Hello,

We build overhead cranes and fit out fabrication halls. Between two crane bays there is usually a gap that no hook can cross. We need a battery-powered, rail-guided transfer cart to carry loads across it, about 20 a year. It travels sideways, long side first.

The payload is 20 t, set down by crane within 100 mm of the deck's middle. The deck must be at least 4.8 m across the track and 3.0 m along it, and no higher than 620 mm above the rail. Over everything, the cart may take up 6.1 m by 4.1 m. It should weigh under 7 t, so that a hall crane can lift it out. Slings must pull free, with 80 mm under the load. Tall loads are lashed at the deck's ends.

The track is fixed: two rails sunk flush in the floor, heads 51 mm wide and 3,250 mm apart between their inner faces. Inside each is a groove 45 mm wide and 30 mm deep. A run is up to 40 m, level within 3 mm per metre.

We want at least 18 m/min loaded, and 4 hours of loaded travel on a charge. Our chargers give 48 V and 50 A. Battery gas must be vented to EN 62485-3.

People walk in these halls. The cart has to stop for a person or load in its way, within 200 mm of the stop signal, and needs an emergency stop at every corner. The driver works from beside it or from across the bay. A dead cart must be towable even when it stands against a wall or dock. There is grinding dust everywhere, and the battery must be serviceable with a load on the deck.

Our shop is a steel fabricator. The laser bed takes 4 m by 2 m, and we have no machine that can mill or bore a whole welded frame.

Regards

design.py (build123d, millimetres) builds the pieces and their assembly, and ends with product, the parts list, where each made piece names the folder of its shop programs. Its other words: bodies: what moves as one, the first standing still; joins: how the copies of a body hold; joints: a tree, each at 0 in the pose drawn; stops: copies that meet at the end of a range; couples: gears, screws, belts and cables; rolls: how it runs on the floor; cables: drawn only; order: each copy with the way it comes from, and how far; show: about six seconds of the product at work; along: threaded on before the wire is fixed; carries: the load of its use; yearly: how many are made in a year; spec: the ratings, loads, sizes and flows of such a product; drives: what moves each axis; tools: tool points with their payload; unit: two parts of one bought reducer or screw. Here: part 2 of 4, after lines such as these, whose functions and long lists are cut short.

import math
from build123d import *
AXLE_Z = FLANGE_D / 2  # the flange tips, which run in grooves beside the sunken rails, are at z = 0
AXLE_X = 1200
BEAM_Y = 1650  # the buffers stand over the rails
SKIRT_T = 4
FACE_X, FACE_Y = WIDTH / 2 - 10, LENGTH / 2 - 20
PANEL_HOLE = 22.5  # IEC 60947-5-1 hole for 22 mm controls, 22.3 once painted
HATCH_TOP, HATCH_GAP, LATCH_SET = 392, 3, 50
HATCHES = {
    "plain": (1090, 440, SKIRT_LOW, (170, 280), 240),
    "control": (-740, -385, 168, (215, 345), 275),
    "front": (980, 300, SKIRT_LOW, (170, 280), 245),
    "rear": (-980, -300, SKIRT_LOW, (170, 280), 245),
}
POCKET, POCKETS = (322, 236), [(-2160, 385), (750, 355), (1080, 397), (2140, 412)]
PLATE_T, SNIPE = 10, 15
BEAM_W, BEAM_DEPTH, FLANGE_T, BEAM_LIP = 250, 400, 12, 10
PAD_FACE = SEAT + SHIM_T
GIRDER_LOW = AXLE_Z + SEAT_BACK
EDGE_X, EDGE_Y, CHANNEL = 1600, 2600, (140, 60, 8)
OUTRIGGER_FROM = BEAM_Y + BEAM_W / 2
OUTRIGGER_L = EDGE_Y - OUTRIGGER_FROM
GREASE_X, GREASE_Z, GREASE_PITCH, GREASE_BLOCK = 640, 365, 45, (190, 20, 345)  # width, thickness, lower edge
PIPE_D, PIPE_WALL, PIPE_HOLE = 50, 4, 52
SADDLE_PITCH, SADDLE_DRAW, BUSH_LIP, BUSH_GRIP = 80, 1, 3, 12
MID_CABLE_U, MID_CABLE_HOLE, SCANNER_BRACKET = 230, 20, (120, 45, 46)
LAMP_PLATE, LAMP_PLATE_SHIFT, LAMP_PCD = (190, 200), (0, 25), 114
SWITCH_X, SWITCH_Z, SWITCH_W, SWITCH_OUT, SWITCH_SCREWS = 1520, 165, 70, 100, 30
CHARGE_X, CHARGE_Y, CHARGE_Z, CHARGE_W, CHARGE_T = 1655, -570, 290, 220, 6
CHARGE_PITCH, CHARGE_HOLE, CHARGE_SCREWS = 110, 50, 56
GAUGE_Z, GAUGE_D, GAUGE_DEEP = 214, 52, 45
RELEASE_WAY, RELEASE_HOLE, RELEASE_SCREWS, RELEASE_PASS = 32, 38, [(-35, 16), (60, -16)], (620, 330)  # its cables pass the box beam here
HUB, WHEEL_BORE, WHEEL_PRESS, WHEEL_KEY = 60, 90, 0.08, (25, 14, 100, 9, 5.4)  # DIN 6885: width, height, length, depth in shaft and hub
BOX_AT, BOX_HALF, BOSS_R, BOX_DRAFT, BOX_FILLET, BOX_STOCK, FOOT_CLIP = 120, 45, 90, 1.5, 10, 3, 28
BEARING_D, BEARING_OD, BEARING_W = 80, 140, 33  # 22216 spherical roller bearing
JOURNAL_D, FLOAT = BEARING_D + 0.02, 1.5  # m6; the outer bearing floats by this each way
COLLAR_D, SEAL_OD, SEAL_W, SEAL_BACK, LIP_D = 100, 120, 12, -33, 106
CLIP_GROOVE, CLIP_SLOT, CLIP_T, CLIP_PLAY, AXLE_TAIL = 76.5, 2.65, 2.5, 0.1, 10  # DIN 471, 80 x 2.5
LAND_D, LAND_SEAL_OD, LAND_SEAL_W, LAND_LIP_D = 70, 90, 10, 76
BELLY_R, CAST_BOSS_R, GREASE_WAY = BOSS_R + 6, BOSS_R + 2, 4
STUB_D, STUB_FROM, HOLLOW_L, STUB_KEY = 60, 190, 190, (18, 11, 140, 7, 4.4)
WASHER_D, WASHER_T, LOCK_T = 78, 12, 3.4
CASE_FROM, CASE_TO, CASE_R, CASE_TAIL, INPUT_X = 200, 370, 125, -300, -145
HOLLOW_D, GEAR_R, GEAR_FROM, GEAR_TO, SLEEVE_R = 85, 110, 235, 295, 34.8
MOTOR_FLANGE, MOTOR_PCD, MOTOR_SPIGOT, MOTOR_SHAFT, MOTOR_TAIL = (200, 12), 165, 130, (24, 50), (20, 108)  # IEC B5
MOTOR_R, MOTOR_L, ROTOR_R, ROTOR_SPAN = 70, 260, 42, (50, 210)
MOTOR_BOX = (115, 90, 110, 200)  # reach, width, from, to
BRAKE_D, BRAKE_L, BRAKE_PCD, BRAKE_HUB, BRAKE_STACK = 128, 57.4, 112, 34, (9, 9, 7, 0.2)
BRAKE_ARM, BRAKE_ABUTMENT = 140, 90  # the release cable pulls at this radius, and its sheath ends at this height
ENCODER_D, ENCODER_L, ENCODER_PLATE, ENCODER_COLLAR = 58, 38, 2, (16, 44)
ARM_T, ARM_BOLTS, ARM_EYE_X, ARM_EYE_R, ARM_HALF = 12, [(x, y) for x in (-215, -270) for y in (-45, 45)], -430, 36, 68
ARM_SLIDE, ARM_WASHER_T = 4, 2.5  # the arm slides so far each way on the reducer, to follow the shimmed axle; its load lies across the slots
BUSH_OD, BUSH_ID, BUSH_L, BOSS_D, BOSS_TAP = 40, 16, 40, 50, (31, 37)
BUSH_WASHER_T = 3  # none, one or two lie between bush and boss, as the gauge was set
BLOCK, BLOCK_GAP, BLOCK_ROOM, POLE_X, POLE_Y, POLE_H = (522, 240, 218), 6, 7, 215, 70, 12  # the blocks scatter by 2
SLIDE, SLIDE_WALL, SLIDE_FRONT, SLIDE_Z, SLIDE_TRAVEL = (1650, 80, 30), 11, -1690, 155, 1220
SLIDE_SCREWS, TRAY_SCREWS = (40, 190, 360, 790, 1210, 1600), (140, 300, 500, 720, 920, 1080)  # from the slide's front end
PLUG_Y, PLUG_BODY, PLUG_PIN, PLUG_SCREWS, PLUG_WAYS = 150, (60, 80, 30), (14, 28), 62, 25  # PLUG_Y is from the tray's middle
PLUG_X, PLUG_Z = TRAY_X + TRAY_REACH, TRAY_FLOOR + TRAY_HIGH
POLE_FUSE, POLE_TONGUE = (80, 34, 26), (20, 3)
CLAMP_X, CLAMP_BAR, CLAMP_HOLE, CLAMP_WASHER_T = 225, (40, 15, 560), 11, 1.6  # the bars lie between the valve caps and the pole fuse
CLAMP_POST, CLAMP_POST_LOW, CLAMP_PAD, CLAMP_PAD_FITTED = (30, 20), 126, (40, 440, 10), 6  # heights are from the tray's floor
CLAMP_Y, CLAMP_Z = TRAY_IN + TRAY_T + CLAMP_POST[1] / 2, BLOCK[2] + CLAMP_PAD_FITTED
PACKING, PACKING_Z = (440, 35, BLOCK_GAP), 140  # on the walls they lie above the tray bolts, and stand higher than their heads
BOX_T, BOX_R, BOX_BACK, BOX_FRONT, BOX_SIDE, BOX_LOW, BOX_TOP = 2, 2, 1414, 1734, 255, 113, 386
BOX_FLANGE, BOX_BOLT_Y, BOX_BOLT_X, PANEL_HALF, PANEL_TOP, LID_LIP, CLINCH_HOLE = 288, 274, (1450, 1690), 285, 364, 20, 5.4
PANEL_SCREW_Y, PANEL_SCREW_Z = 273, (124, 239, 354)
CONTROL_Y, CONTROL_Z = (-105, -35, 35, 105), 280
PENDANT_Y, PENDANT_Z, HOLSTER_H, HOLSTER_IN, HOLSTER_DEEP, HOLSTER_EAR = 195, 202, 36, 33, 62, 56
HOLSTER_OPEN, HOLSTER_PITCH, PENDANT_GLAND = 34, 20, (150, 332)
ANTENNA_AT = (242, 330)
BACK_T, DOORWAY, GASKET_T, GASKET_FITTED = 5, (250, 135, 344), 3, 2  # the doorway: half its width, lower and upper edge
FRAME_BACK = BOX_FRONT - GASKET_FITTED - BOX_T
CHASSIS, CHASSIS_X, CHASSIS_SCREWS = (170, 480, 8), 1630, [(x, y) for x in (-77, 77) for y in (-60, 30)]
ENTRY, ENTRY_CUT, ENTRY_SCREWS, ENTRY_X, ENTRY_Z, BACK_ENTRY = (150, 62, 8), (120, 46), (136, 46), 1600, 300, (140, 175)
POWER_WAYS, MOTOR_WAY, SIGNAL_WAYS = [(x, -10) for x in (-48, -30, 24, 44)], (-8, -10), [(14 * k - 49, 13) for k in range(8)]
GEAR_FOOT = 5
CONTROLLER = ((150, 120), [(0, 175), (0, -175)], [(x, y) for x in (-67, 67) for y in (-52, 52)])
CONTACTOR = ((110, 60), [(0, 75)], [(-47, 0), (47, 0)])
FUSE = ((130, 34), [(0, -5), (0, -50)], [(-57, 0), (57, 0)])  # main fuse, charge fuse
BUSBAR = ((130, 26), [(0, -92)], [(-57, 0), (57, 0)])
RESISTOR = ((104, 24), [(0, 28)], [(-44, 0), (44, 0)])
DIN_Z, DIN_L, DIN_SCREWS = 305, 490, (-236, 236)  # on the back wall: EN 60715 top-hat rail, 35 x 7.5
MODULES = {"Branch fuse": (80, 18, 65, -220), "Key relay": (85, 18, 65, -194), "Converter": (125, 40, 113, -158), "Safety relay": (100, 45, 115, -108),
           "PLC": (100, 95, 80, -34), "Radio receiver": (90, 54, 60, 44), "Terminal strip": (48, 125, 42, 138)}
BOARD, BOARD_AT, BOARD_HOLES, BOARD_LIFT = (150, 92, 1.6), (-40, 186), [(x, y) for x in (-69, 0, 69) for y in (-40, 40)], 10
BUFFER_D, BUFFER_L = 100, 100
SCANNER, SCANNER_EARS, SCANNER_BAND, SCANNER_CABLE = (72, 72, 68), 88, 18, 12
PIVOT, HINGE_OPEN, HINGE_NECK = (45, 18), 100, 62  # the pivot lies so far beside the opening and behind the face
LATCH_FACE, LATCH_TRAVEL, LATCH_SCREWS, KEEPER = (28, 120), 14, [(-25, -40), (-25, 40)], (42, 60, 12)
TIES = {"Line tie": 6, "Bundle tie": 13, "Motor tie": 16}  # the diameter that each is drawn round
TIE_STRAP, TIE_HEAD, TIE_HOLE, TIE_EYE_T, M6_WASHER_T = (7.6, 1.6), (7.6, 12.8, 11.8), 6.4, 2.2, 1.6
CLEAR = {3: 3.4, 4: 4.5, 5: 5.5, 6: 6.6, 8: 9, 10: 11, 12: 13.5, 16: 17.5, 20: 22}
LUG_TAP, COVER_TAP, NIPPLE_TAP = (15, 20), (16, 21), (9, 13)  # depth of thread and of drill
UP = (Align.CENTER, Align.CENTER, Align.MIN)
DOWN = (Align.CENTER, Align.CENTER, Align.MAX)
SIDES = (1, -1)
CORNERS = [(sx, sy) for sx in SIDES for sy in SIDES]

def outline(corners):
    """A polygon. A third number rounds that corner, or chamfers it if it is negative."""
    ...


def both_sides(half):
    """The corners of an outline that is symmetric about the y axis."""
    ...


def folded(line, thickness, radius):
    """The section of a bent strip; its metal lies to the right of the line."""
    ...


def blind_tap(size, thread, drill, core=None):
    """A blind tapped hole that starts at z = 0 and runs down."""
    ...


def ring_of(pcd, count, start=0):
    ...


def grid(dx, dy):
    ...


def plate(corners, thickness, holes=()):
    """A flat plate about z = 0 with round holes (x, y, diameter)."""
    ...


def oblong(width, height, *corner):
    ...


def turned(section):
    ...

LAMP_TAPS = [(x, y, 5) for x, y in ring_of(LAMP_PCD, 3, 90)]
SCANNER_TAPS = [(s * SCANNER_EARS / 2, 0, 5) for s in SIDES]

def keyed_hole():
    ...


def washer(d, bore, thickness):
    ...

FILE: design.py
def make_clamp_post():
    """It is welded to the outside of the tray; its top is z = 0."""
    with BuildPart() as post:
        Box(*CLAMP_POST, CLAMP_Z - CLAMP_POST_LOW, align=DOWN)
        add(blind_tap(8, *COVER_TAP), mode=Mode.SUBTRACT)
    return post.part


CLAMP_HOLES = [(0, s * CLAMP_Y) for s in SIDES]


def make_clamp_bar():
    width, thick, length = CLAMP_BAR
    with BuildPart() as bar:
        Box(width, length, thick, align=UP)
        with Locations(*CLAMP_HOLES):
            Hole(CLAMP_HOLE / 2)
    return bar.part


def make_clamp_pad():
    """At its free thickness; the bar squeezes it by two fifths."""
    return plate(oblong(*CLAMP_PAD[:2], 3), CLAMP_PAD[2])


def make_battery_packing():
    """The three between the blocks are picked to suit them."""
    return plate(oblong(*PACKING[:2], 3), PACKING[2])


def make_box_body():
    """Floor, sides and flanges in one sheet; x = 0 is its back edge."""
    inner, floor = BOX_SIDE - BOX_T, BOX_LOW + BOX_T
    trough = [(-BOX_FLANGE, BOX_TOP), (-inner, BOX_TOP), (-inner, floor), (inner, floor), (inner, BOX_TOP), (BOX_FLANGE, BOX_TOP)]
    with BuildPart() as body:
        extrude(Plane.YZ * folded(trough, BOX_T, BOX_R), FRAME_BACK - BOX_BACK, dir=(1, 0, 0))
        with BuildSketch(Plane.XZ * Pos(ENTRY_X - BOX_BACK, ENTRY_Z)):
            RectangleRounded(*ENTRY_CUT, 4)
            with Locations(*grid(*ENTRY_SCREWS)):
                Circle(CLINCH_HOLE / 2)
        extrude(amount=BOX_SIDE, both=True, mode=Mode.SUBTRACT)
        with Locations(*[(x - BOX_BACK, s * BOX_BOLT_Y) for x in BOX_BOLT_X for s in SIDES]):
            Hole(8 / 2)
        with Locations(*[(CHASSIS_X - BOX_BACK + x, y) for x, y in CHASSIS_SCREWS]):
            Hole(6 / 2)
    return body.part


RAIL_SCREWS = [(y, DIN_Z) for y in DIN_SCREWS]
STANDOFFS = [(BOARD_AT[0] + x, BOARD_AT[1] + y) for x, y in BOARD_HOLES]
BACK_TAPS = [*[(y, z, 5) for y, z in RAIL_SCREWS], *[(y, z, 3) for y, z in STANDOFFS],
             *[(BACK_ENTRY[0] + y, BACK_ENTRY[1] + z, 4) for y, z in grid(*ENTRY_SCREWS)]]


def make_box_back():
    """It carries the top-hat rail and the relay board, whose screws go in with thread sealant."""
    with BuildPart() as back:
        add(plate(both_sides([(BOX_SIDE, BOX_LOW, BOX_R + BOX_T), (BOX_SIDE, BOX_TOP)]), BACK_T, BACK_TAPS))
        with BuildSketch():
            with Locations(BACK_ENTRY):
                RectangleRounded(*ENTRY_CUT, 4)
        extrude(amount=BACK_T, both=True, mode=Mode.SUBTRACT)
    return back.part


def make_box_lid():
    """Its front edge folds down as a drip lip, which ends 2 above the panel."""
    reach = BOX_FRONT + 2 * BOX_T - BOX_BACK
    with BuildPart() as lid:
        extrude(Plane.XZ * folded([(-BACK_T, BOX_T), (reach, BOX_T), (reach, -LID_LIP)], BOX_T, BOX_R), BOX_FLANGE, both=True)
        with Locations(*[(x - BOX_BACK, s * BOX_BOLT_Y) for x in BOX_BOLT_X for s in SIDES]):
            Hole(8 / 2)
    return lid.part


HOLSTER_SCREWS = [(HOLSTER_EAR - 8, s * HOLSTER_PITCH / 2) for s in SIDES]
HOLSTER_HOLES = [(PENDANT_Y + s * y, PENDANT_Z + z, CLINCH_HOLE) for s in SIDES for y, z in HOLSTER_SCREWS]
PANEL_SPOTS = [*[(s * PANEL_SCREW_Y, z) for s in SIDES for z in PANEL_SCREW_Z],
               *[(k * PANEL_SCREW_Y / 2, z) for z in PANEL_SCREW_Z[::2] for k in (-1, 0, 1)]]


def surround(top, thickness, hole):
    """A flat ring round the box's doorway, with a hole for each of the panel's screws."""
    half, low, high = DOORWAY
    with BuildPart() as ring:
        add(plate(both_sides([(PANEL_HALF, BOX_LOW, 3), (PANEL_HALF, top, 3)]), thickness, [(y, z, hole) for y, z in PANEL_SPOTS]))
        extrude(outline(both_sides([(half, low, 6), (half, high, 6)])), thickness, both=True, mode=Mode.SUBTRACT)
    return ring.part


def make_box_frame():
    return surround(BOX_TOP, BOX_T, CLINCH_HOLE)


def make_panel_gasket():
    """At its free thickness; the panel squeezes it by a third."""
    return surround(PANEL_TOP, GASKET_T, 5)


def make_front_panel():
    holes = [*[(y, z, 5.5) for y, z in PANEL_SPOTS],
             *HOLSTER_HOLES, (*PENDANT_GLAND, 12.2), (*ANTENNA_AT, CLEAR[6]), (CONTROL_Y[1], CONTROL_Z, PANEL_HOLE)]
    with BuildPart() as panel:
        add(plate(both_sides([(PANEL_HALF, BOX_LOW, 3), (PANEL_HALF, PANEL_TOP, 3)]), BOX_T, holes))
        for y in (CONTROL_Y[0], *CONTROL_Y[2:]):
            extrude(Pos(y, CONTROL_Z) * keyed_hole(), BOX_T, both=True, mode=Mode.SUBTRACT)
    return panel.part


def make_holster():
    """One of two cheeks; the pendant's head rests on them, and its keys pass through the open front."""
    line = [(HOLSTER_EAR, 0), (HOLSTER_IN, 0), (HOLSTER_IN, HOLSTER_DEEP), (HOLSTER_OPEN / 2, HOLSTER_DEEP)]
    with BuildPart() as cheek:
        extrude(Plane.XZ * folded(line, BOX_T, BOX_R), HOLSTER_H / 2, both=True)
        with Locations(*HOLSTER_SCREWS):
            Hole(5 / 2)
    return cheek.part


GEAR_SCREWS = [(x + dx, y + dy) for _, places, screws in (CONTROLLER, CONTACTOR, RESISTOR, FUSE, BUSBAR) for x, y in places for dx, dy in screws]
CHASSIS_TAPS = [(x, y, 5) for x, y in (*GEAR_SCREWS, *CHASSIS_SCREWS)]


def make_mounting_plate():
    """It comes out through the doorway with its gear."""
    return plate(oblong(*CHASSIS[:2], 6), CHASSIS[2], CHASSIS_TAPS)


def make_relay_board():
    with BuildPart() as board:
        with BuildSketch():
            Rectangle(*BOARD[:2])
            with Locations(*BOARD_HOLES):
                Circle(3.2 / 2, mode=Mode.SUBTRACT)
        extrude(amount=BOARD[2])
    return board.part


# ================================================================ Bought: standard fasteners, bearings and seals
# head diameter or width across flats, head height, socket
HEADS = {
    "ISO4762": {5: (8.5, 5, 4), 6: (10, 6, 5), 10: (16, 10, 8), 20: (30, 20, 17)},
    "ISO4017": {8: (13, 5.3, 0), 12: (18, 7.5, 0), 16: (24, 10, 0), 20: (30, 12.5, 0)},
    "ISO7380": {5: (9.5, 2.75, 3), 8: (14, 4.4, 5)},
    "ISO7045": {3: (5.6, 2.4, 1.5), 4: (8, 3.1, 2)},
}
# The screws of wheel sets, drives, battery tray and skirts, and those that hang control box and ties, go in with medium thread lock.
SCREWS = {
    "Seat screw": ("ISO4762", 20, 60), "Cover bolt": ("ISO4017", 8, 25), "Axle bolt": ("ISO4017", 20, 45), "Arm bolt": ("ISO4017", 12, 35),
    "Torque bolt": ("ISO4017", 16, 70), "Motor screw": ("ISO4762", 10, 30), "Brake screw": ("ISO4762", 6, 70), "Tray bolt": ("ISO7380", 8, 20),
    "Skirt screw": ("ISO7380", 8, 12), "Scanner screw": ("ISO4762", 5, 16), "Latch screw": ("ISO7045", 4, 16), "Saddle screw": ("ISO4762", 6, 16),
    "Box screw": ("ISO4762", 6, 16), "Panel screw": ("ISO7045", 4, 10), "Entry screw": ("ISO7045", 4, 12), "Floor screw": ("ISO7380", 5, 10),
    "Gear screw": ("ISO4762", 5, 12), "Rail screw": ("ISO4762", 5, 8), "Board screw": ("ISO7045", 3, 6), "Fitting screw": ("ISO4762", 5, 12),
    "Bracket screw": ("ISO4762", 5, 10), "Switch screw": ("ISO4762", 5, 16), "Socket screw": ("ISO4762", 6, 60), "Pole bolt": ("ISO4017", 8, 12),
    "Plug screw": ("ISO4762", 6, 40), "Slide screw": ("ISO4762", 10, 20), "Clamp bolt": ("ISO4017", 8, 30), "Tie screw": ("ISO4762", 6, 16),
    "Hood screw": ("ISO7380", 8, 12),
}


def hexagon(across, height, z=0, turn=0):
    with BuildPart() as part:
        with BuildSketch(Plane.XY.offset(z)):
            RegularPolygon(across / 2, 6, major_radius=False, rotation=turn)
        extrude(amount=height)
    return part.part


def make_screw(name):
    standard, d, length = SCREWS[name]
    across, high, socket = HEADS[standard][d]
    with BuildPart() as screw:
        if standard == "ISO4017":
            add(hexagon(across, high))
        elif standard == "ISO4762":
            add(turned([(0, 0), (across / 2, 0), (across / 2, high, -0.1 * high), (0, high)]))
        else:
            add(turned([(0, 0), (across / 2, 0), (across / 2, 0.25 * high), (0.38 * across, 0.72 * high), (0.2 * across, high), (0, high)]))
        if socket:
            add(hexagon(socket, high / 2, high / 2), mode=Mode.SUBTRACT)
        add(turned([(0, 0), (0, -length), (d / 2, -length, -0.5), (d / 2, 0)]))
    return screw.part


def make_torque_washer():
    return washer(30, 17, BUSH_WASHER_T)


def make_arm_washer():
    return washer(24, 13, ARM_WASHER_T)


def make_clamp_washer():
    return washer(16, 8.4, CLAMP_WASHER_T)


def make_m6_washer():
    return washer(12, 6.4, M6_WASHER_T)


def make_switch_washer():
    return washer(10, 5.3, 1)


def make_clinch_nut():
    return turned([(2, -0.9), (CLINCH_HOLE / 2, -0.9), (CLINCH_HOLE / 2, 0), (7.9 / 2, 0), (7.9 / 2, 2), (2, 2)])


def make_lock_washer():
    return washer(30.7, 21.4, LOCK_T)


def make_antenna_nut():
    with BuildPart() as nut:
        add(hexagon(10, 5.2))
        Hole(6 / 2)
    return nut.part


def make_standoff():
    with BuildPart() as standoff:
        add(hexagon(5.5, BOARD_LIFT, turn=30))
        add(turned([(0, 0), (0, -6), (1.5, -6, -0.3), (1.5, -0.75), (1.2, -0.75), (1.2, 0)]))
        with Locations((0, 0, BOARD_LIFT)):
            Hole(3 / 2, 6)
    return standoff.part


def key(width, height, length, *_):
    with BuildPart() as part:
        with BuildSketch():
            SlotOverall(length, width)
        extrude(amount=height)
    return part.part


def make_wheel_key():
    return key(*WHEEL_KEY)


def make_reducer_key():
    return key(*STUB_KEY)


RACE_R = 63  # the spherical raceway


def make_bearing_outer():
    with BuildPart() as ring:
        add(turned([(BEARING_D / 2, -BEARING_W / 2), (BEARING_OD / 2, -BEARING_W / 2, -1.5), (BEARING_OD / 2, -3), (BEARING_OD / 2 - 1.5, -3),
                    (BEARING_OD / 2 - 1.5, 3), (BEARING_OD / 2, 3), (BEARING_OD / 2, BEARING_W / 2, -1.5), (BEARING_D / 2, BEARING_W / 2)]))
        Sphere(RACE_R, mode=Mode.SUBTRACT)
        Cylinder(GREASE_WAY / 2, BEARING_OD, rotation=(90, 0, 0), mode=Mode.SUBTRACT)
    return ring.part


def make_bearing_inner():
    """The inner ring with its two rows of rollers."""
    with BuildPart() as ring:
        add(turned([(BEARING_D / 2, -BEARING_W / 2, -2), (48, -BEARING_W / 2), (48, -14), (RACE_R + 1, -14), (RACE_R + 1, -1.5), (51, -1.5),
                    (51, 1.5), (RACE_R + 1, 1.5), (RACE_R + 1, 14), (48, 14), (48, BEARING_W / 2), (BEARING_D / 2, BEARING_W / 2, -2)]))
        Sphere(RACE_R - 0.03, mode=Mode.INTERSECT)
    return ring.part


def shaft_seal(d, outside, width):
    """Its air side lies on z = 0."""
    r, room = d / 2, (outside - d) / 2
    case = [(0.93, 0), (1, 0.1), (1, 0.9), (0.93, 1), (0.76, 1), (0.72, 0.95), (0.72, 0.28)]
    lip = [(0.3, 0.28), (0.25, 0.42), (0.3, 0.56), (0.36, 0.88), (0.23, 0.95), (0, 0.72), (0.205, 0.28), (0.22, 0)]
    return turned([*[(r + a * room, b * width) for a, b in case], *[(r + a * width, b * width) for a, b in lip]])


def make_box_seal():
    return shaft_seal(COLLAR_D, SEAL_OD, SEAL_W)


def make_cover_seal():
    return shaft_seal(LAND_D, LAND_SEAL_OD, LAND_SEAL_W)


def make_circlip():
    inner, lug, back, gap, wide = CLIP_GROOVE / 2, 8.6, 7.4, 9.3, 6
    with BuildPart() as ring:
        with BuildSketch():
            with Locations((0, 0.2 * back)):
                Circle(inner + 0.8 * back)
            Rectangle(gap + 2 * wide, inner + lug, align=(Align.CENTER, Align.MAX))
            Circle(inner + lug, mode=Mode.INTERSECT)
            Circle(inner, mode=Mode.SUBTRACT)
            Rectangle(gap, inner + 2 * lug, align=(Align.CENTER, Align.MAX), mode=Mode.SUBTRACT)
            with Locations(*[(s * (gap + wide) / 2, -inner - lug / 2) for s in SIDES]):
                Circle(3 / 2, mode=Mode.SUBTRACT)
        extrude(amount=CLIP_T)
    return ring.part


def make_grease_nipple():
    with BuildPart() as nipple:
        add(hexagon(11, 3, turn=30))
        add(turned([(0, -5.5), (5, -5.5, -0.6), (5, 0), (3, 0), (3, 3), (2.45, 4.4), (2.45, 5.8), (3.25, 6.8), (3.25, 7.9), (1.6, 10.5), (0, 10.5)]))
        with Locations((0, 0, 3)):
            Cylinder(1.25, 8.5, align=DOWN, mode=Mode.SUBTRACT)
    return nipple.part


def make_relief_valve():
    with BuildPart() as valve:
        add(hexagon(11, 4))
        add(turned([(0, -7), (5, -7, -0.6), (5, 4), (3.5, 4), (3.5, 6, -0.8), (0, 6)]))
        with Locations((0, 0, 3)):
            Cylinder(GREASE_WAY / 2, 10, align=DOWN, mode=Mode.SUBTRACT)
    return valve.part


UNION_L = 24


def make_grease_union():
    with BuildPart() as union:
        add(turned([(0, -7), (5, -7, -0.6), (5, UNION_L), (0, UNION_L)]))
        add(hexagon(12, 6))
        add(hexagon(12, 13, UNION_L - 13))  # the nut over the cutting ring
        Hole(GREASE_WAY / 2)
    return union.part


# ================================================================ Bought: reducer, motor, brake and encoder
def make_reducer_case():
    """About the axle; the same case serves both sides."""
    with BuildPart() as case:
        with BuildSketch(Plane.XY.offset(CASE_FROM)):
            Circle(CASE_R)
            add(outline([(0, -CASE_R), (0, CASE_R), (INPUT_X - 60, CASE_R, 80),
                         (CASE_TAIL, 85, 30), (CASE_TAIL, -85, 30), (INPUT_X - 60, -CASE_R, 80)]))
        extrude(amount=CASE_TO - CASE_FROM)
        chamfer(case.edges().filter_by(Plane.XY), 8)
        with Locations((0, 0, CASE_FROM - 6)):
            Cylinder(HOLLOW_D / 2 + 20, CASE_TO - CASE_FROM + 12, align=UP)  # bearing collars
        with Locations((INPUT_X, 0, CASE_TO)):
            Cylinder(MOTOR_FLANGE[0] / 2 + 1, 6, align=UP, mode=Mode.SUBTRACT)
            Hole(MOTOR_SPIGOT / 2 + 0.02, 4)
            Hole(SLEEVE_R + 0.05, CASE_TO - GEAR_FROM + 0.1)
            with Locations(*ring_of(MOTOR_PCD, 4, 45)):
                Hole(10 / 2, 24)
        Hole(HOLLOW_D / 2 + 0.05)
        with Locations((0, 0, GEAR_FROM - 0.1)):
            Cylinder(GEAR_R + 3, GEAR_TO - GEAR_FROM + 0.2, align=UP, mode=Mode.SUBTRACT)
        with Locations(*[(x, y, CASE_FROM) for x, y in ARM_BOLTS]):
            Cylinder(12 / 2, 24, align=UP, mode=Mode.SUBTRACT)
        with Locations(*[Plane(origin=(CASE_TAIL, s * 40, 310), z_dir=(-1, 0, 0)) for s in SIDES]):
            add(hexagon(22, 8))  # oil plugs
    return case.part


def make_reducer_output():
    width, _, _, _, depth = STUB_KEY
    end = STUB_FROM + HOLLOW_L
    with BuildPart() as shaft:
        add(turned([(STUB_D / 2, STUB_FROM, -2), (HOLLOW_D / 2, STUB_FROM), (HOLLOW_D / 2, GEAR_FROM), (GEAR_R, GEAR_FROM),
                    (GEAR_R, GEAR_TO), (HOLLOW_D / 2, GEAR_TO), (HOLLOW_D / 2, end), (STUB_D / 2, end, -1)]))
        Box(STUB_D / 2 + depth, width, end, align=(Align.MIN, Align.CENTER, Align.MIN), mode=Mode.SUBTRACT)
    return shaft.part


def make_reducer_input():
    """Its origin is the face that the motor stands on."""
    d, length = MOTOR_SHAFT
    with BuildPart() as sleeve:
        add(turned([(0, GEAR_FROM - CASE_TO), (SLEEVE_R, GEAR_FROM - CASE_TO), (SLEEVE_R, -4.1),
                    (d / 2 + 0.01, -4.1, -1), (d / 2 + 0.01, -length - 2), (0, -length - 2)]))
        Box(d / 2 + 3.3, 8, length + 2, align=(Align.MIN, Align.CENTER, Align.MAX), mode=Mode.SUBTRACT)
    return sleeve.part


BRAKE_HOLES = ring_of(BRAKE_PCD, 3, 180)


def make_motor_stator():
    (flange, thick), (reach, width, low, high) = MOTOR_FLANGE, MOTOR_BOX
    with BuildPart() as motor:
        add(turned([(0, -3.5), (MOTOR_SPIGOT / 2, -3.5, -0.5), (MOTOR_SPIGOT / 2, 0), (flange / 2, 0),
                    (flange / 2, thick, -2), (MOTOR_R, thick), (MOTOR_R, MOTOR_L, -3), (0, MOTOR_L)]))
        with BuildSketch(Plane.XY.offset(40)):
            with PolarLocations(0, 4):
                with Locations(*[Rot(0, 0, a) * Pos(MOTOR_R + 3, 0) for a in (-28, -14, 0, 14, 28)]):
                    Rectangle(16, 4)  # cooling fins
        extrude(amount=MOTOR_L - 65)
        with Locations((0, 0, low)):
            Box(reach, width, high - low, align=(Align.MIN, Align.CENTER, Align.MIN))
        with Locations((reach - 20, 0, high)):
            Cylinder(15, 22, align=UP)  # cable gland
        with Locations((0, 0, ROTOR_SPAN[0] - 0.1)):
            Cylinder(ROTOR_R + 0.6, ROTOR_SPAN[1] - ROTOR_SPAN[0] + 0.2, align=UP, mode=Mode.SUBTRACT)
        Hole(25.1 / 2)
        with Locations(*ring_of(MOTOR_PCD, 4, 45)):
            Hole(CLEAR[10] / 2, thick)
        with Locations(*[(x, y, MOTOR_L) for x, y in BRAKE_HOLES]):
            Hole(6 / 2, 15)
    return motor.part


def make_motor_rotor():
    (d, length), (tail, tail_length), (low, high) = MOTOR_SHAFT, MOTOR_TAIL, ROTOR_SPAN
    end = MOTOR_L + tail_length
    with BuildPart() as rotor:
        add(turned([(0, -length), (d / 2, -length, -1), (d / 2, 0), (12.5, 0), (12.5, low), (ROTOR_R, low), (ROTOR_R, high),
                    (12.5, high), (12.5, MOTOR_L + 8.9), (tail / 2, MOTOR_L + 8.9), (tail / 2, end, -1), (0, end)]))
        with Locations((0, 0, 4 - length)):
            Box(d / 2 + 3, 8, 40, align=(Align.MIN, Align.CENTER, Align.MIN))  # the keys come with the motor
        with Locations((0, 0, MOTOR_L + 10)):
            Box(tail / 2 + 2.5, 6, 18, align=(Align.MIN, Align.CENTER, Align.MIN))
    return rotor.part


def make_brake_body():
    flange, disc, armature, gap = BRAKE_STACK
    low = flange + disc + armature + gap
    with BuildPart() as body:
        add(turned([(0, low), (BRAKE_D / 2, low), (BRAKE_D / 2, BRAKE_L, -1.3), (0, BRAKE_L)]))
        Cylinder(BRAKE_D / 2, flange, align=UP)
        with Locations(*BRAKE_HOLES):
            Cylinder(10 / 2, low, align=UP)
            Hole(6.4 / 2)
        Hole(BRAKE_HUB / 2 + 0.5)
        with BuildSketch(Plane.XY.offset(low + 4)):  # the hand release, for towing
            Circle(BRAKE_D / 2 + 6)
            Circle(BRAKE_D / 2 + 2, mode=Mode.SUBTRACT)
            with Locations((8, 0)):
                Rectangle(BRAKE_D, 2 * BRAKE_D, align=(Align.MIN, Align.CENTER), mode=Mode.SUBTRACT)
            with Locations(*[(0, s * (BRAKE_D / 2 + 1)) for s in SIDES]):
                Rectangle(8, 6)
            with Locations((-BRAKE_D / 2 - 4, 0)):
                Rectangle(80, 10, align=(Align.MAX, Align.CENTER))
        extrude(amount=10)
        cheek = outline([(-58, 44), (-58, BRAKE_L - 1), (-90, BRAKE_L - 1), (-BRAKE_ARM + 10, BRAKE_ABUTMENT),
                         (-BRAKE_ARM - 10, BRAKE_ABUTMENT), (-BRAKE_ARM - 10, BRAKE_ABUTMENT - 12), (-100, 44)])
        for y in (-18, 14):
            extrude(Plane.XZ.offset(y) * cheek, 4, dir=(0, -1, 0))  # the abutment for the release cable
        with Locations((-BRAKE_ARM, 0, BRAKE_ABUTMENT)):
            Box(20, 36, 6, align=DOWN)
            Hole(3 / 2)
    return body.part


def make_brake_armature():
    flange, disc, armature, _ = BRAKE_STACK
    with BuildPart() as part:
        with Locations((0, 0, flange + disc)):
            Cylinder(BRAKE_D / 2 - 0.5, armature, align=UP)
        Hole(BRAKE_HUB / 2 + 0.5)
        with Locations(*BRAKE_HOLES):
            Hole(10.4 / 2)
    return part.part


def make_brake_disc():
    flange, disc, _, gap = BRAKE_STACK
    bore, low, high = MOTOR_TAIL[0] / 2, flange + gap / 2, flange + disc - gap / 2
    with BuildPart() as rotor:
        add(turned([(bore, low), (50, low), (50, high), (BRAKE_HUB / 2, high), (BRAKE_HUB / 2, flange + 20), (bore, flange + 20)]))
        Box(bore + 2.8, 6, BRAKE_L, align=(Align.MIN, Align.CENTER, Align.MIN), mode=Mode.SUBTRACT)
    return rotor.part


def make_encoder_body():
    """Its spring tether lies under the heads of the brake's screws."""
    with BuildPart() as body:
        add(turned([(0, 0), (ENCODER_D / 2, 0), (ENCODER_D / 2, ENCODER_L, -2), (0, ENCODER_L)]))
        with BuildSketch():
            with PolarLocations(BRAKE_PCD / 2 - 17, 3, 180):
                SlotCenterToCenter(34, 15)
        extrude(amount=ENCODER_PLATE)
        with Locations(*BRAKE_HOLES):
            Hole(6.4 / 2)
        Hole(26.1 / 2)
        with Locations((0, 0, 9.9)):
            Cylinder(22.5, 4.2, align=UP, mode=Mode.SUBTRACT)
    return body.part


def make_encoder_hub():
    bore, (r, z) = MOTOR_TAIL[0] / 2 + 0.01, ENCODER_COLLAR
    with BuildPart() as hub:
        add(turned([(bore, 1), (13, 1), (13, 10), (22, 10), (22, 14), (13, 14), (13, z - 5), (r, z - 5), (r, z + 5), (bore, z + 5)]))
        with Locations(Plane.YZ * Pos(0, z)):
            Cylinder(4 / 2, r, align=UP, mode=Mode.SUBTRACT)
    return hub.part


def make_set_screw():
    with BuildPart() as screw:
        add(turned([(0, 0), (0, -6), (2, -6, -0.45), (2, 0)]))
        add(hexagon(2, -2.3), mode=Mode.SUBTRACT)
    return screw.part


def make_torque_bush():
    return turned([(BUSH_ID / 2 + 0.1, 0), (13, 0), (13, 3), (BUSH_OD / 2, 3, -1),
                   (BUSH_OD / 2, BUSH_L - 3, -1), (13, BUSH_L - 3), (13, BUSH_L), (BUSH_ID / 2 + 0.1, BUSH_L)])


# ================================================================ Bought: fittings (z = 0 is the face that they sit on)
def make_buffer():
    r = BUFFER_D / 2
    return turned([(0, -24), (8, -24, -1), (8, 0), (r, 0), (r, 14, 2), (r - 4, 18, 2),
                   (r - 4, 24, 2), (r - 1, 28, 2), (r - 3, BUFFER_L, 14), (0, BUFFER_L)])


def scanner_plan(inset, start):
    width, _, reach = SCANNER
    with BuildSketch(Plane.XZ) as plan:
        with Locations((0, reach - width / 2)):
            Circle(width / 2 - inset)
            Rectangle(width - 2 * inset, reach - width / 2 - start, align=(Align.CENTER, Align.MAX))
        with Locations((0, start)):
            Rectangle(2 * width, width, align=(Align.CENTER, Align.MAX), mode=Mode.SUBTRACT)
    return plan.sketch


def make_scanner():
    with BuildPart() as scanner:
        extrude(scanner_plan(0, 0), SCANNER[1] / 2, both=True)
        fillet([edge for edge in scanner.edges().filter_by(Plane.XZ) if edge.center().Z > 1], 12)
        extrude(scanner_plan(-1, 22), SCANNER_BAND / 2, both=True, mode=Mode.SUBTRACT)
        extrude(scanner_plan(8, 22), SCANNER_BAND / 2, both=True)
        with BuildSketch():
            SlotCenterToCenter(SCANNER_EARS, 14)
        extrude(amount=4)
        with Locations(*[spot[:2] for spot in SCANNER_TAPS]):
            Hole(CLEAR[5] / 2)
    return scanner.part


def make_scanner_window():
    with BuildPart() as window:
        extrude(scanner_plan(0.5, 22), SCANNER_BAND / 2, both=True)
        extrude(scanner_plan(8, 22), SCANNER_BAND / 2, both=True, mode=Mode.SUBTRACT)
    return window.part


LAMP_BASE, LAMP_DOME, LAMP_CAGE = (50, 45), (42, 130), 50


def make_lamp_base():
    r, high = LAMP_BASE
    with BuildPart() as base:
        add(turned([(0, 0), (LAMP_PCD / 2 + 8, 0), (LAMP_PCD / 2 + 8, 6), (r, 6), (r + 1, high - 8), (r + 3, high - 8), (r + 3, high), (0, high)]))
        with Locations(*[spot[:2] for spot in LAMP_TAPS]):
            Hole(CLEAR[5] / 2)
            with Locations((0, 0, 6)):
                Cylinder(6.5, high, align=UP, mode=Mode.SUBTRACT)
    return base.part


def make_lamp_dome():
    (r, high), low = LAMP_DOME, LAMP_BASE[1]
    return turned([(r - 3, low), (r, low), (r, low + high, 35), (0, low + high), (0, low + high - 3), (r - 3, low + high - 3, 32)])


def make_lamp_cage():
    low, r = LAMP_BASE[1], LAMP_CAGE
    top = low + LAMP_DOME[1] + 8
    with BuildPart() as cage:
        hoop = folded([(r - 3, low), (r - 3, top - 3), (3 - r, top - 3), (3 - r, low)], 3, 38)
        for plane in (Plane.XZ.rotated((0, 0, 45)), Plane.XZ.rotated((0, 0, -45))):
            extrude(plane * hoop, 1.5, both=True)
        for z in (low + 25, low + 90):
            add(turned([(r - 2, z), (r + 1, z), (r + 1, z + 3), (r - 2, z + 3)]))
    return cage.part


SWITCH_BODY = (42, 80, 38)


def make_limit_switch():
    with BuildPart() as switch:
        with BuildSketch():
            RectangleRounded(*SWITCH_BODY[:2], 4)
        extrude(amount=SWITCH_BODY[2])
        with Locations(*[(s * SWITCH_SCREWS / 2, 0) for s in SIDES]):
            Hole(5 / 2, 12)
        with Locations((0, -28, SWITCH_BODY[2])):
            Hole(8.1 / 2, 12)
    return switch.part


def make_switch_lever():
    with BuildPart() as lever:
        with Locations((0, -28, SWITCH_BODY[2] - 12)):
            Cylinder(8 / 2, 18, align=UP)
        with BuildSketch(Plane.XY.offset(SWITCH_BODY[2] + 1)):
            with Locations((0, -68)):
                SlotCenterToCenter(80, 14, rotation=90)
        extrude(amount=5)
        with Locations((0, -108, SWITCH_BODY[2] + 6)):
            Cylinder(11, 9, align=UP)
    return lever.part


def make_saddle():
    """Its ears stand off the girder, so that the screws draw it down on the conduit."""
    r, ear = PIPE_D / 2, SADDLE_PITCH / 2 + 10
    with BuildPart() as saddle:
        with BuildSketch(Plane.XZ):
            with Locations((0, r)):
                Circle(r + 2)
            Rectangle(2 * r + 4, r, align=(Align.CENTER, Align.MIN))
            Rectangle(2 * ear, SADDLE_DRAW + 2, align=(Align.CENTER, Align.MIN))
            with Locations((0, r)):
                Circle(r, mode=Mode.SUBTRACT)
            Rectangle(2 * r, r, align=(Align.CENTER, Align.MIN), mode=Mode.SUBTRACT)
            with Locations((0, SADDLE_DRAW)):
                Rectangle(2 * ear, r, align=(Align.CENTER, Align.MAX), mode=Mode.SUBTRACT)
        extrude(amount=10, both=True)
        with Locations(*[(s * SADDLE_PITCH / 2, 0) for s in SIDES]):
            Hole(CLEAR[6] / 2)
    return saddle.part


def tie_middle(name):
    """Where a tie holds its bundle: so far beside its screw, and so far off the face."""
    r = TIES[name] / 2
    return TIE_HOLE + TIE_HEAD[0] + r, (TIE_HEAD[2] + TIE_STRAP[1]) / 2 + r


def make_tie(name):
    """A cable tie with a screw eye, pulled tight and cut off; its bundle runs along y."""
    r, (width, thick) = TIES[name] / 2, TIE_STRAP
    with BuildPart() as tie:
        with Locations((TIE_HOLE, 0)):
            Box(*TIE_HEAD, align=(Align.MIN, Align.CENTER, Align.MIN))
        with BuildSketch(Plane.XZ):
            with Locations(tie_middle(name)):
                for reach, mode in ((r + thick, Mode.ADD), (r, Mode.SUBTRACT)):
                    Circle(reach, mode=mode)
                    Rectangle(reach, reach, align=Align.MAX, mode=mode)
        extrude(amount=width / 2, both=True)
        with BuildSketch():
            Circle(TIE_HEAD[1] / 2)
            Rectangle(TIE_HEAD[1], TIE_HEAD[1], align=(Align.MIN, Align.CENTER))
        extrude(amount=TIE_EYE_T)
        Hole(TIE_HOLE / 2)
    return tie.part


def make_conduit_bush():
    """It keeps the cables off the conduit's cut edge; its rubber shank is 0.6 larger than the bore."""
    r, bore = PIPE_D / 2, PIPE_D / 2 - PIPE_WALL + 0.3
    return turned([(bore - 2, -BUSH_GRIP), (bore, -BUSH_GRIP, -0.5), (bore, 0), (r, 0), (r, BUSH_LIP, 1), (bore - 2, BUSH_LIP, 2)])


def grommet(hole, wall, lip):
    """About the middle of the wall that it snaps into."""
    r, half = hole / 2, wall / 2
    side = [(r, half), (r + lip, half), (r + lip, half + BUSH_LIP, 1.5), (r - 4, half + BUSH_LIP, 2)]
    return turned([*side, *[(x, -z, *corner) for x, z, *corner in reversed(side)]])


def make_rib_grommet():
    return grommet(PIPE_HOLE, PLATE_T, 3)


def make_channel_grommet():
    return grommet(MID_CABLE_HOLE, CHANNEL[2], 1.5)


HINGE_BACK, HINGE_HEEL, HINGE_LEAF, HINGE_BAR = PIVOT[1] - SKIRT_T, 40, 5, 10
HINGE_W, HINGE_STRAP, HINGE_PIN, KNUCKLE_R = 30, 150, 8, 8.5

def make_hinge_base():
    """About its pin; x points along the hatch and y out of the cart."""
    with BuildPart() as base:
        with Locations((HINGE_HEEL, HINGE_BACK)):
            Box(70, HINGE_LEAF, 2 * HINGE_W, align=(Align.MAX, Align.MAX, Align.CENTER))
        with BuildSketch():
            Circle(KNUCKLE_R)
            Rectangle(2 * KNUCKLE_R, HINGE_BACK, align=(Align.CENTER, Align.MIN))
        extrude(amount=HINGE_W, both=True)
        Box(3 * KNUCKLE_R, 2 * (HINGE_BACK - HINGE_LEAF), HINGE_W + 0.4, mode=Mode.SUBTRACT)
        Cylinder((HINGE_PIN - 0.1) / 2, 2 * HINGE_W)
    return base.part


def make_hinge_arm():
    """The gooseneck, which swings the hatch clear of its opening and stops on the base's heel."""
    heel = Vector(HINGE_HEEL, HINGE_BACK - HINGE_LEAF)
    angle = math.degrees(math.atan2(heel.Y, heel.X) - math.asin(HINGE_BAR / 2 / heel.length)) - HINGE_OPEN
    with BuildPart() as arm:
        with BuildSketch():
            Circle(HINGE_NECK)
            Circle(HINGE_NECK - HINGE_BAR, mode=Mode.SUBTRACT)
            far = Vector(2 * HINGE_NECK, 0).rotate(Axis.Z, angle)
            add(outline([(0, 0), (far.X, far.Y), (2 * HINGE_NECK, far.Y), (2 * HINGE_NECK, HINGE_BACK), (0, HINGE_BACK)]), mode=Mode.INTERSECT)
            Rectangle(HINGE_NECK - 1, HINGE_BAR, rotation=angle, align=(Align.MIN, Align.CENTER))
            with Locations((HINGE_NECK - HINGE_BAR - 2, HINGE_BACK)):
                Rectangle(HINGE_STRAP, HINGE_LEAF, align=(Align.MIN, Align.MAX))
            Circle(KNUCKLE_R)
            Circle(HINGE_PIN / 2, mode=Mode.SUBTRACT)
        extrude(amount=HINGE_W / 2, both=True)
    return arm.part


LATCH_DEEP, BOLT_BACK, BOLT_T = 12, 2 * SKIRT_T + 0.8, 4


def make_latch_case():
    """x points to the hatch's free edge."""
    with BuildPart() as case:
        with BuildSketch(Plane.XY.offset(2)):
            RectangleRounded(*LATCH_FACE, 4)
        extrude(amount=-2 - SKIRT_T)
        with BuildSketch(Plane.XY.offset(-SKIRT_T)):
            with Locations((-2, 0)):
                RectangleRounded(64, LATCH_FACE[1] + 6, 4)
        extrude(amount=-LATCH_DEEP)
        with Locations((0, 0, 2)):
            Box(LATCH_TRAVEL + 6, 50, 2 + BOLT_BACK + BOLT_T + 0.05, align=DOWN, mode=Mode.SUBTRACT)  # finger well
        with Locations((0, 0, 0.05 - BOLT_BACK)):
            Box(40, 16.1, BOLT_T + 0.1, align=(Align.MIN, Align.CENTER, Align.MAX), mode=Mode.SUBTRACT)
        with Locations(*LATCH_SCREWS):
            Hole(CLEAR[4] / 2)
    return case.part


def make_latch_bolt():
    back, tip = LATCH_TRAVEL / 2 - 3, LATCH_SET - HATCH_GAP
    low = -BOLT_BACK - BOLT_T
    with BuildPart() as bolt:
        extrude(Plane.XZ * outline([(back, 1), (back, low), (tip - 3, low), (tip, 1 - BOLT_T / 2 - BOLT_BACK),
                                    (tip, -BOLT_BACK), (back + 6, -BOLT_BACK), (back + 6, 1)]), 8, both=True)
    return bolt.part


def make_pocket_frame():
    with BuildPart() as frame:
        with BuildSketch():
            RectangleRounded(*POCKET, 5)
            Rectangle(POCKET[0] - 18, POCKET[1] - 18, mode=Mode.SUBTRACT)
        extrude(amount=1.5)
    return frame.part


def make_pocket_sheet():
    with BuildPart() as sheet:
        Box(POCKET[0] - 18, POCKET[1] - 18, 1, align=UP)
    return sheet.part


def make_battery():
    with BuildPart() as block:
        Box(*BLOCK, align=UP)
        fillet(block.edges().filter_by(Axis.Z) + block.edges().group_by(Axis.Z)[0], 8)
        with Locations(*[(POLE_X, s * POLE_Y, BLOCK[2]) for s in SIDES]):
            Cylinder(14, POLE_H, align=UP)
            with Locations((0, 0, POLE_H)):
                Hole(8 / 2, POLE_H)
        with Locations((-60, 0, BLOCK[2])):
            with GridLocations(55, 150, 3, 2):
                Hole(12, 2)  # valve caps of the six cells
    return block.part


def make_pole_fuse():
    """Its tongue lies on the plus pole; its lead leaves along x."""
    reach, thick = POLE_TONGUE
    with BuildPart() as holder:
        with Locations((reach, 0)):
            Box(*POLE_FUSE, align=(Align.MIN, Align.CENTER, Align.MIN))
        fillet(holder.edges().filter_by(Axis.X), 4)
        with BuildSketch():
            SlotCenterPoint((reach / 2, 0), (reach, 0), 24)
            Circle(CLEAR[8] / 2, mode=Mode.SUBTRACT)
        extrude(amount=thick)
    return holder.part


def make_battery_plug():
    """x = 0 is the face where plug and socket meet; z = 0 lies on the tray's flange."""
    (length, _, height), (d, reach) = PLUG_BODY, PLUG_PIN
    with BuildPart() as plug:
        Box(*PLUG_BODY, align=(Align.MAX, Align.CENTER, Align.MIN))
        with Locations(*[Plane.YZ * Pos(s * PLUG_WAYS / 2, height / 2) for s in SIDES]):
            add(turned([(0, 0), (d / 2, 0), (d / 2, reach, -4), (0, reach)]))  # shrouded contacts
        with Locations(*[(-length / 2, s * PLUG_SCREWS / 2) for s in SIDES]):
            Hole(CLEAR[6] / 2)
    return plug.part


def make_battery_socket():
    """It hangs under a girder; its contacts float by 3 to meet the plug's."""
    (length, width, height), (d, reach) = PLUG_BODY, PLUG_PIN
    with BuildPart() as socket:
        Box(length, width, GIRDER_LOW - PLUG_Z, align=(Align.MIN, Align.CENTER, Align.MIN))
        with Locations(*[Plane.YZ * Pos(s * PLUG_WAYS / 2, height / 2) for s in SIDES]):
            add(turned([(0, 0), (d / 2 + 4, 0), (d / 2 + 0.5, 6), (d / 2 + 0.5, reach + 2), (0, reach + 2)]), mode=Mode.SUBTRACT)
        with Locations(*[(length / 2, s * PLUG_SCREWS / 2) for s in SIDES]):
            Hole(CLEAR[6] / 2)
    return socket.part


# x = 0 is the slide's front end, and z = 0 its back, on the hanger. Its balls and locks aren't drawn
RUNNER_H, SLIDE_DOG = SLIDE[1] - 2 * SLIDE_WALL, (1590, 30, 8, 5)  # the dog that stops it at both ends: place, length, width, depth
ALONG = (Align.MIN, Align.CENTER, Align.MIN)
DOG_TRACKS = [s * (RUNNER_H - SLIDE_DOG[2]) / 2 for s in SIDES]


def make_slide_rail():
    (length, height, thick), (place, dog, width, depth) = SLIDE, SLIDE_DOG
    with BuildPart() as rail:
        Box(length, height, thick - 3, align=ALONG)
        with Locations((0, 0, SLIDE_WALL)):
            Box(length, RUNNER_H, thick, align=ALONG, mode=Mode.SUBTRACT)
        with Locations(*[(place - SLIDE_TRAVEL, y, SLIDE_WALL - depth) for y in DOG_TRACKS]):
            Box(SLIDE_TRAVEL + dog, width, depth, align=ALONG, mode=Mode.SUBTRACT)
        with Locations(*[(x, 0) for x in SLIDE_SCREWS]):
            Hole(10 / 2)
    return rail.part


def make_slide_runner():
    (length, _, thick), (place, dog, width, depth), play = SLIDE, SLIDE_DOG, 0.1
    with BuildPart() as runner:
        with Locations((0, 0, SLIDE_WALL + play)):
            Box(length, RUNNER_H - play, thick - SLIDE_WALL - play, align=ALONG)
            Box(20, 16, 8, align=(Align.MAX, Align.CENTER, Align.MIN))  # the trigger of its lock
        with Locations(*[(place, y, SLIDE_WALL - depth + 1) for y in DOG_TRACKS]):
            Box(dog, width - 1, depth, align=ALONG)
        with Locations(*[(x, 0) for x in TRAY_SCREWS]):
            Hole(8 / 2)
    return runner.part


CHARGE_HOLES = [(s * CHARGE_SCREWS / 2, s * CHARGE_SCREWS / 2) for s in SIDES]
UNIT_FLANGE, UNIT_DEEP, UNIT_STUD = 6, 40, (11, 15)


def flanged(front):
    """A unit that reaches through the charge bracket, with studs at its back."""
    with BuildPart() as unit:
        extrude(outline(oblong(74, 74, 8)), UNIT_FLANGE)
        with Locations(*CHARGE_HOLES):
            Hole(CLEAR[5] / 2)
        add(turned([(0, -UNIT_DEEP), (24, -UNIT_DEEP), (24, UNIT_FLANGE), *front]))
        with Locations(*[(s * UNIT_STUD[0], 0, -UNIT_DEEP) for s in SIDES]):
            Cylinder(5, UNIT_STUD[1], align=DOWN)
    return unit.part


KNOB_STEM = [(0, 20), (5, 20), (5, 12), (9, 12), (9, 8), (0, 8)]


def make_isolator():
    return flanged([(26, 6), (26, 20, -2), *KNOB_STEM[1:]])


def make_isolator_knob():
    with BuildPart() as knob:
        with Locations((0, 0, 20)):
            Cylinder(20, 8, align=UP)
            Box(12, 56, 26, align=UP)
        fillet(knob.edges().group_by(Axis.Z)[-1], 3)
        add(turned(KNOB_STEM))
    return knob.part


def make_charging_socket():
    return flanged([(28, 6), (28, 40), (30, 40), (30, 48, -3), (0, 48)])


def make_battery_gauge():
    r = GAUGE_D / 2
    with BuildPart() as gauge:
        add(turned([(0, -GAUGE_DEEP), (r, -GAUGE_DEEP, -1), (r, 0), (r + 4, 0), (r + 4, 5, 2), (r - 1, 5), (r - 1, 3), (0, 3)]))
        with Locations((0, 0, 3)):
            Box(36, 8, 1, align=DOWN, mode=Mode.SUBTRACT)  # the window of its ten lamps
    return gauge.part


def make_gauge_nut():
    with BuildPart() as nut:
        with BuildSketch(Plane.XY.offset(-CHARGE_T)):
            Circle(GAUGE_D / 2 + 5)
            with PolarLocations(GAUGE_D / 2 + 5, 12):
                Circle(2, mode=Mode.SUBTRACT)
            Circle(GAUGE_D / 2, mode=Mode.SUBTRACT)
        extrude(amount=-12)
    return nut.part


# The brake release: x = 0 is its pivot. Swung out, it draws both cables by 25 and keeps the hatch from shutting.
RELEASE_PIVOT, RELEASE_L, RELEASE_BAR, RELEASE_SWING, RELEASE_PIN, RELEASE_SLEEVE = 30, 170, 12, 60, 8, 24
RELEASE_CABLES, RELEASE_LEAD = [(RELEASE_WAY - 4, s * 8) for s in SIDES], (RELEASE_WAY + 10, 0)


def make_release_base():
    with BuildPart() as base:
        extrude(outline([(x + 12, y, r) for x, y, r in oblong(114, 50, 6)]), UNIT_FLANGE)
        with Locations(*RELEASE_SCREWS):
            Hole(CLEAR[5] / 2)
        with BuildSketch(Plane.XZ):
            with Locations((0, RELEASE_PIVOT)):
                Circle(18)
            Rectangle(36, RELEASE_PIVOT, align=(Align.CENTER, Align.MIN))
        extrude(amount=12, both=True)  # the cheeks hold the ratchet
        with Locations((0, 0, UNIT_FLANGE)):
            Box(36, RELEASE_BAR + 0.4, 2 * RELEASE_PIVOT, align=UP, mode=Mode.SUBTRACT)
        with Locations(Plane.XZ * Pos(0, RELEASE_PIVOT)):
            Cylinder(RELEASE_PIN / 2, 24)
        with Locations((48, 0)):
            Box(10, RELEASE_BAR, RELEASE_PIVOT - RELEASE_BAR / 2, align=UP)  # the lever's rest, with the contact
        with Locations(*RELEASE_CABLES, RELEASE_LEAD):
            Cylinder(5, RELEASE_SLEEVE, align=DOWN)
    return base.part


def make_release_lever():
    """Its heel meets the base at the end of its swing."""
    heel = (RELEASE_PIVOT - UNIT_FLANGE - RELEASE_BAR / 2) / math.sin(math.radians(RELEASE_SWING))
    with BuildPart() as lever:
        with BuildSketch(Plane.XZ * Pos(0, RELEASE_PIVOT)):
            with Locations(((RELEASE_L - 20 - heel) / 2, 0)):
                SlotCenterToCenter(RELEASE_L - 20 + heel, RELEASE_BAR)
            Circle(12)
            Circle(RELEASE_PIN / 2 + 0.05, mode=Mode.SUBTRACT)
        extrude(amount=RELEASE_BAR / 2, both=True)
        with Locations(Plane.YZ * Pos(0, RELEASE_PIVOT)):
            add(turned([(0, 70), (12, 70, 3), (12, RELEASE_L, 5), (0, RELEASE_L)]))  # the grip, whose button frees the ratchet
    return lever.part


# ================================================================ Bought: 22 mm controls (the panel's front is z = 0)
def make_stop_body():
    return turned([(0, -13), (11, -13), (11, 0), (14.75, 0), (14.75, 11, 1.2), (9.2, 11), (9.2, 5), (0, 5)])


def make_stop_head():
    return turned([(0, 10.2), (9, 10.2), (9, 20), (20, 20, 1.5), (20, 39, 9.5), (0, 39)])


def contact_block(top, deep, bore):
    with BuildPart() as block:
        with BuildSketch(Plane.XY.offset(top)):
            RectangleRounded(29.5, 38, 2)
        extrude(amount=-10)
        with Locations((-7.5, 0, top - 10), (7.5, 0, top - 10)):
            Box(9.7, 38, deep + top - 10, align=DOWN)
        with Locations(*[(x, y, -deep) for x, y in grid(15, 28)]):
            Hole(3.2, 3)  # terminal screws
        if bore:
            with Locations((0, 0, top)):
                Hole(11.05, bore)
    return block.part


STOP_DEEP, BUTTON_DEEP, SIGNAL_DEEP, NUT_PANEL = 47, 52, 42, 2  # the nuts are drawn behind a panel of 2


def make_stop_contacts():
    return contact_block(-13, STOP_DEEP, 0)


def make_ring_nut(height=5):
    with BuildPart() as nut:
        with BuildSketch(Plane.XY.offset(-NUT_PANEL)):
            Circle(14.5)
            with PolarLocations(14.5, 12):
                Circle(1.2, mode=Mode.SUBTRACT)
            Circle(11, mode=Mode.SUBTRACT)
        extrude(amount=-height)
    return nut.part


def make_button_barrel():
    with BuildPart() as barrel:
        add(turned([(0, -18), (11, -18), (11, 0), (14.75, 0), (14.75, 11, -2.2), (11.3, 11), (11.3, 1), (0, 1)]))
        with Locations((0, 11, -0.8)):
            Box(3, 2.4, 1.6)  # key for the notch in the panel
    return barrel.part


def make_button_cap():
    return turned([(0, 5.2), (11.25, 5.2), (11.25, 11, 0.8), (0, 11)])


def make_button_contacts():
    return contact_block(-14, BUTTON_DEEP, 4)


def make_switch_key():
    with BuildPart() as part:
        add(turned([(0, 1), (11.25, 1), (11.25, 11, -0.6), (0, 11)]))
        with BuildSketch(Plane.YZ):
            with Locations((0, 11)):
                Rectangle(8, 12, align=(Align.CENTER, Align.MIN))
            with Locations((0, 32)):
                RectangleRounded(24, 20, 7)
        extrude(amount=1, both=True)
    return part.part


def make_signal_lamp():
    return turned([(0, -SIGNAL_DEEP), (11, -SIGNAL_DEEP), (11, 0), (14.5, 0), (14.5, 3), (13.5, 3), (13.5, 12, 3.6), (0, 12)])


PENDANT_HEAD, PENDANT_GRIP, PENDANT_DEEP, PENDANT_KEYS, PENDANT_STOP_Z = (72, 95), (62, 120), 54, (20, -16, -52, -88), 62


def make_pendant():
    """Its shoulder is z = 0; its keys look along -y."""
    with BuildPart() as pendant:
        for (width, high), way in ((PENDANT_HEAD, 1), (PENDANT_GRIP, -1)):
            with BuildSketch():
                RectangleRounded(width, PENDANT_DEEP, 12)
            extrude(amount=way * high)
        fillet(pendant.edges().group_by(Axis.Z)[0] + pendant.edges().group_by(Axis.Z)[-1], 10)
        with Locations((0, 0, PENDANT_HEAD[1])):
            Cone(12, 6, 25, align=UP)  # cable sleeve
        with Locations(*[Plane.XZ.offset(PENDANT_DEEP / 2) * Pos(0, z) for z in PENDANT_KEYS]):
            Cylinder(12, 3, align=UP)
    return pendant.part


def make_pendant_stop():
    return turned([(0, 0), (14, 0), (14, 5), (9, 5), (9, 12), (20, 12, 1.5), (20, 25, 8), (0, 25)])


def make_pendant_gland():
    with BuildPart() as gland:
        add(hexagon(15, 3.5))
        add(turned([(0, -8), (6, -8), (6, 5.5), (8.4, 5.5), (8.4, 17), (6, 22), (0, 22)]))
        Hole(6.6 / 2)
    return gland.part


def make_gland_nut():
    with BuildPart() as nut:
        add(hexagon(17, -5))
        Hole(12 / 2)
    return nut.part


def make_antenna():
    return turned([(0, -10), (3, -10, -0.5), (3, 0), (8, 0), (8, 10, 2), (5, 14), (4, 50, 3), (0, 50)])


def make_entry_plate():
    """Its membranes close round each cable and shut the ways not used; they are drawn as holes"""
    width, height, thick = ENTRY
    ways = [*[(x, y, 12) for x, y in POWER_WAYS], (*MOTOR_WAY, 17), *[(x, y, 8) for x, y in SIGNAL_WAYS]]
    return plate(oblong(width, height, 6), thick, [*ways, *[(x, y, CLEAR[4]) for x, y in grid(*ENTRY_SCREWS)]])


# ================================================================ Bought: control gear
STUD_H = 10
CONTROLLER_H, CONTACTOR_H, RESISTOR_H, FUSE_H, BUSBAR_H = 55, 85, 20, 40, 28
# battery plus, battery minus, motor; then the plugs of encoder, commands, safe torque off and logic supply
CONTROLLER_STUDS = [(16, 0), (-10, 0), (-38, 0)]
CONTROLLER_PLUGS = [(45, 22), (45, -22), (45, 0), (45, 44)]
CONTACTOR_STUDS, FUSE_STUDS, BUSBAR_STUDS = [(-20, 0), (20, 0)], [(-32, 0), (32, 0)], [(x, 0) for x in (-40, -20, 0, 20, 40)]


def footed(unit, size, high, studs):
    (length, width), _, screws = unit
    with BuildPart() as part:
        with BuildSketch():
            RectangleRounded(length, width, 4)
        extrude(amount=GEAR_FOOT)
        with BuildSketch():
            RectangleRounded(*size, 5)
        extrude(amount=high)
        with Locations(*[(x, y, high) for x, y in studs]):
            Cylinder(7, STUD_H, align=UP)
        with Locations(*screws):
            Hole(CLEAR[5] / 2)
    return part.part


def make_motor_controller():
    return footed(CONTROLLER, (118, 116), CONTROLLER_H, [*CONTROLLER_STUDS, *CONTROLLER_PLUGS])


def make_contactor():
    return footed(CONTACTOR, (78, 56), CONTACTOR_H, CONTACTOR_STUDS)


def make_precharge_resistor():
    return footed(RESISTOR, (72, 22), RESISTOR_H, CONTACTOR_STUDS)


def make_main_fuse():
    return footed(FUSE, (98, 30), FUSE_H, FUSE_STUDS)


def make_charge_fuse():
    return footed(FUSE, (98, 26), FUSE_H, FUSE_STUDS)


def make_busbar():
    return footed(BUSBAR, (98, 22), BUSBAR_H, BUSBAR_STUDS)


def make_din_rail():
    with BuildPart() as rail:
        extrude(Plane.XZ * outline(both_sides([(13.5, 0), (13.5, 6.5), (17.5, 6.5), (17.5, 7.5), (12.5, 7.5), (12.5, 1)])), DIN_L / 2, both=True)
        with Locations(*[(0, y) for y in DIN_SCREWS]):
            Hole(CLEAR[5] / 2)
    return rail.part


def module(name):
    """A case whose claws grip the top-hat rail; z = 0 is the box's back wall."""
    across, along, high, _ = MODULES[name]
    half = [(17.5, 7.5), (17.5, 6.5), (16.7, 6.5), (17.5, 4), (across / 2, 4),
            (across / 2, 0.7 * high), (across / 2 - 12, 0.7 * high), (across / 2 - 12, high)]
    with BuildPart() as case:
        extrude(Plane.XZ * outline(both_sides(half)), along / 2, both=True)
    return case.part


def make_branch_fuse():
    return module("Branch fuse")


def make_key_relay():
    return module("Key relay")


def make_converter():
    return module("Converter")


def make_safety_relay():
    return module("Safety relay")


def make_plc():
    return module("PLC")


def make_radio_receiver():
    return module("Radio receiver")


def make_terminal_strip():
    return module("Terminal strip")


# ================================================================ Places
def on(origin, x_dir=(1, 0, 0), z_dir=(0, 0, 1)):
    return Plane(origin=origin, x_dir=x_dir, z_dir=z_dir).location


def upright(x, y, x_dir):
    """A plate that stands on the floor: its y points up."""
    return on((x, y, 0), x_dir, Vector(x_dir).cross(Vector(0, 0, 1)))


def hung(x, y, x_dir, z=GIRDER_LOW):
    """A piece that is screwed under a flange."""
    return on((x, y, z), x_dir, (0, 0, -1))


def at(frames, spots=((0, 0),), z=0, flip=False):
    """The spots (x, y) at height z in each of the frames; flip turns the piece over."""
    return [frame * Pos(*spot[:2], z) * Rot(0, 180 * flip, 0) for frame in frames for spot in spots]


X_DIR, Y_DIR, HALF_TURN = (1, 0, 0), (0, 1, 0), (Rot(0, 0, 0), Rot(0, 0, 180))
FACES = {"plain": upright(-FACE_X, 0, (0, -1, 0)), "control": upright(FACE_X, 0, Y_DIR),
         "front": upright(0, -FACE_Y, X_DIR), "rear": upright(0, FACE_Y, (-1, 0, 0))}
LONG_FACES = [FACES["plain"], FACES["control"]]
WEB_Y, OUTRIGGER_Y = (BEAM_W - PLATE_T) / 2, OUTRIGGER_FROM + OUTRIGGER_L / 2

# The first two wheel sets are driven. Each has its inner bearing box, then its outer one.
WHEEL_SETS = [on((sx * AXLE_X, sy * BEAM_Y, AXLE_Z), (sx, 0, 0), (0, -sy, 0)) for sx, sy in CORNERS]
DRIVEN, IDLE = WHEEL_SETS[:2], WHEEL_SETS[2:]
BOX_PLACES = [(sx, sy * BEAM_Y + s * BOX_AT, s) for sx, sy in CORNERS for s in (-sy, sy)]
BOXES = [on((sx * AXLE_X, y, AXLE_Z), (sx, 0, 0) if s == -sx else (0, 0, -1), (0, s, 0)) for sx, y, s in BOX_PLACES]
COVERS = at(BOXES, z=BOX_HALF)
PADS = [*[on((sx * AXLE_X, y, AXLE_Z + PAD_FACE), (sx, 0, 0)) for sx, y, _ in BOX_PLACES],
        *[on((sx * (AXLE_X - PAD_FACE), y, AXLE_Z), (0, 0, -1), (-sx, 0, 0)) for sx, y, _ in BOX_PLACES]]
GREASE_BLOCKS = [upright(GREASE_X, s * (EDGE_Y + CHANNEL[1] - GREASE_BLOCK[1]), (-s, 0, 0)) for s in SIDES]
BEARINGS = [frame * Pos(0, 0, z) for frame in WHEEL_SETS for z in (BOX_AT, -BOX_AT - FLOAT)]
MOTORS = at(DRIVEN, [(INPUT_X, 0)], CASE_TO)
BRAKES = at(MOTORS, z=MOTOR_L)
ARM_EYE = [(ARM_EYE_X, 0)]

HATCH_WAY = {face: math.copysign(1, free - hinge) for face, (hinge, free, *_) in HATCHES.items()}
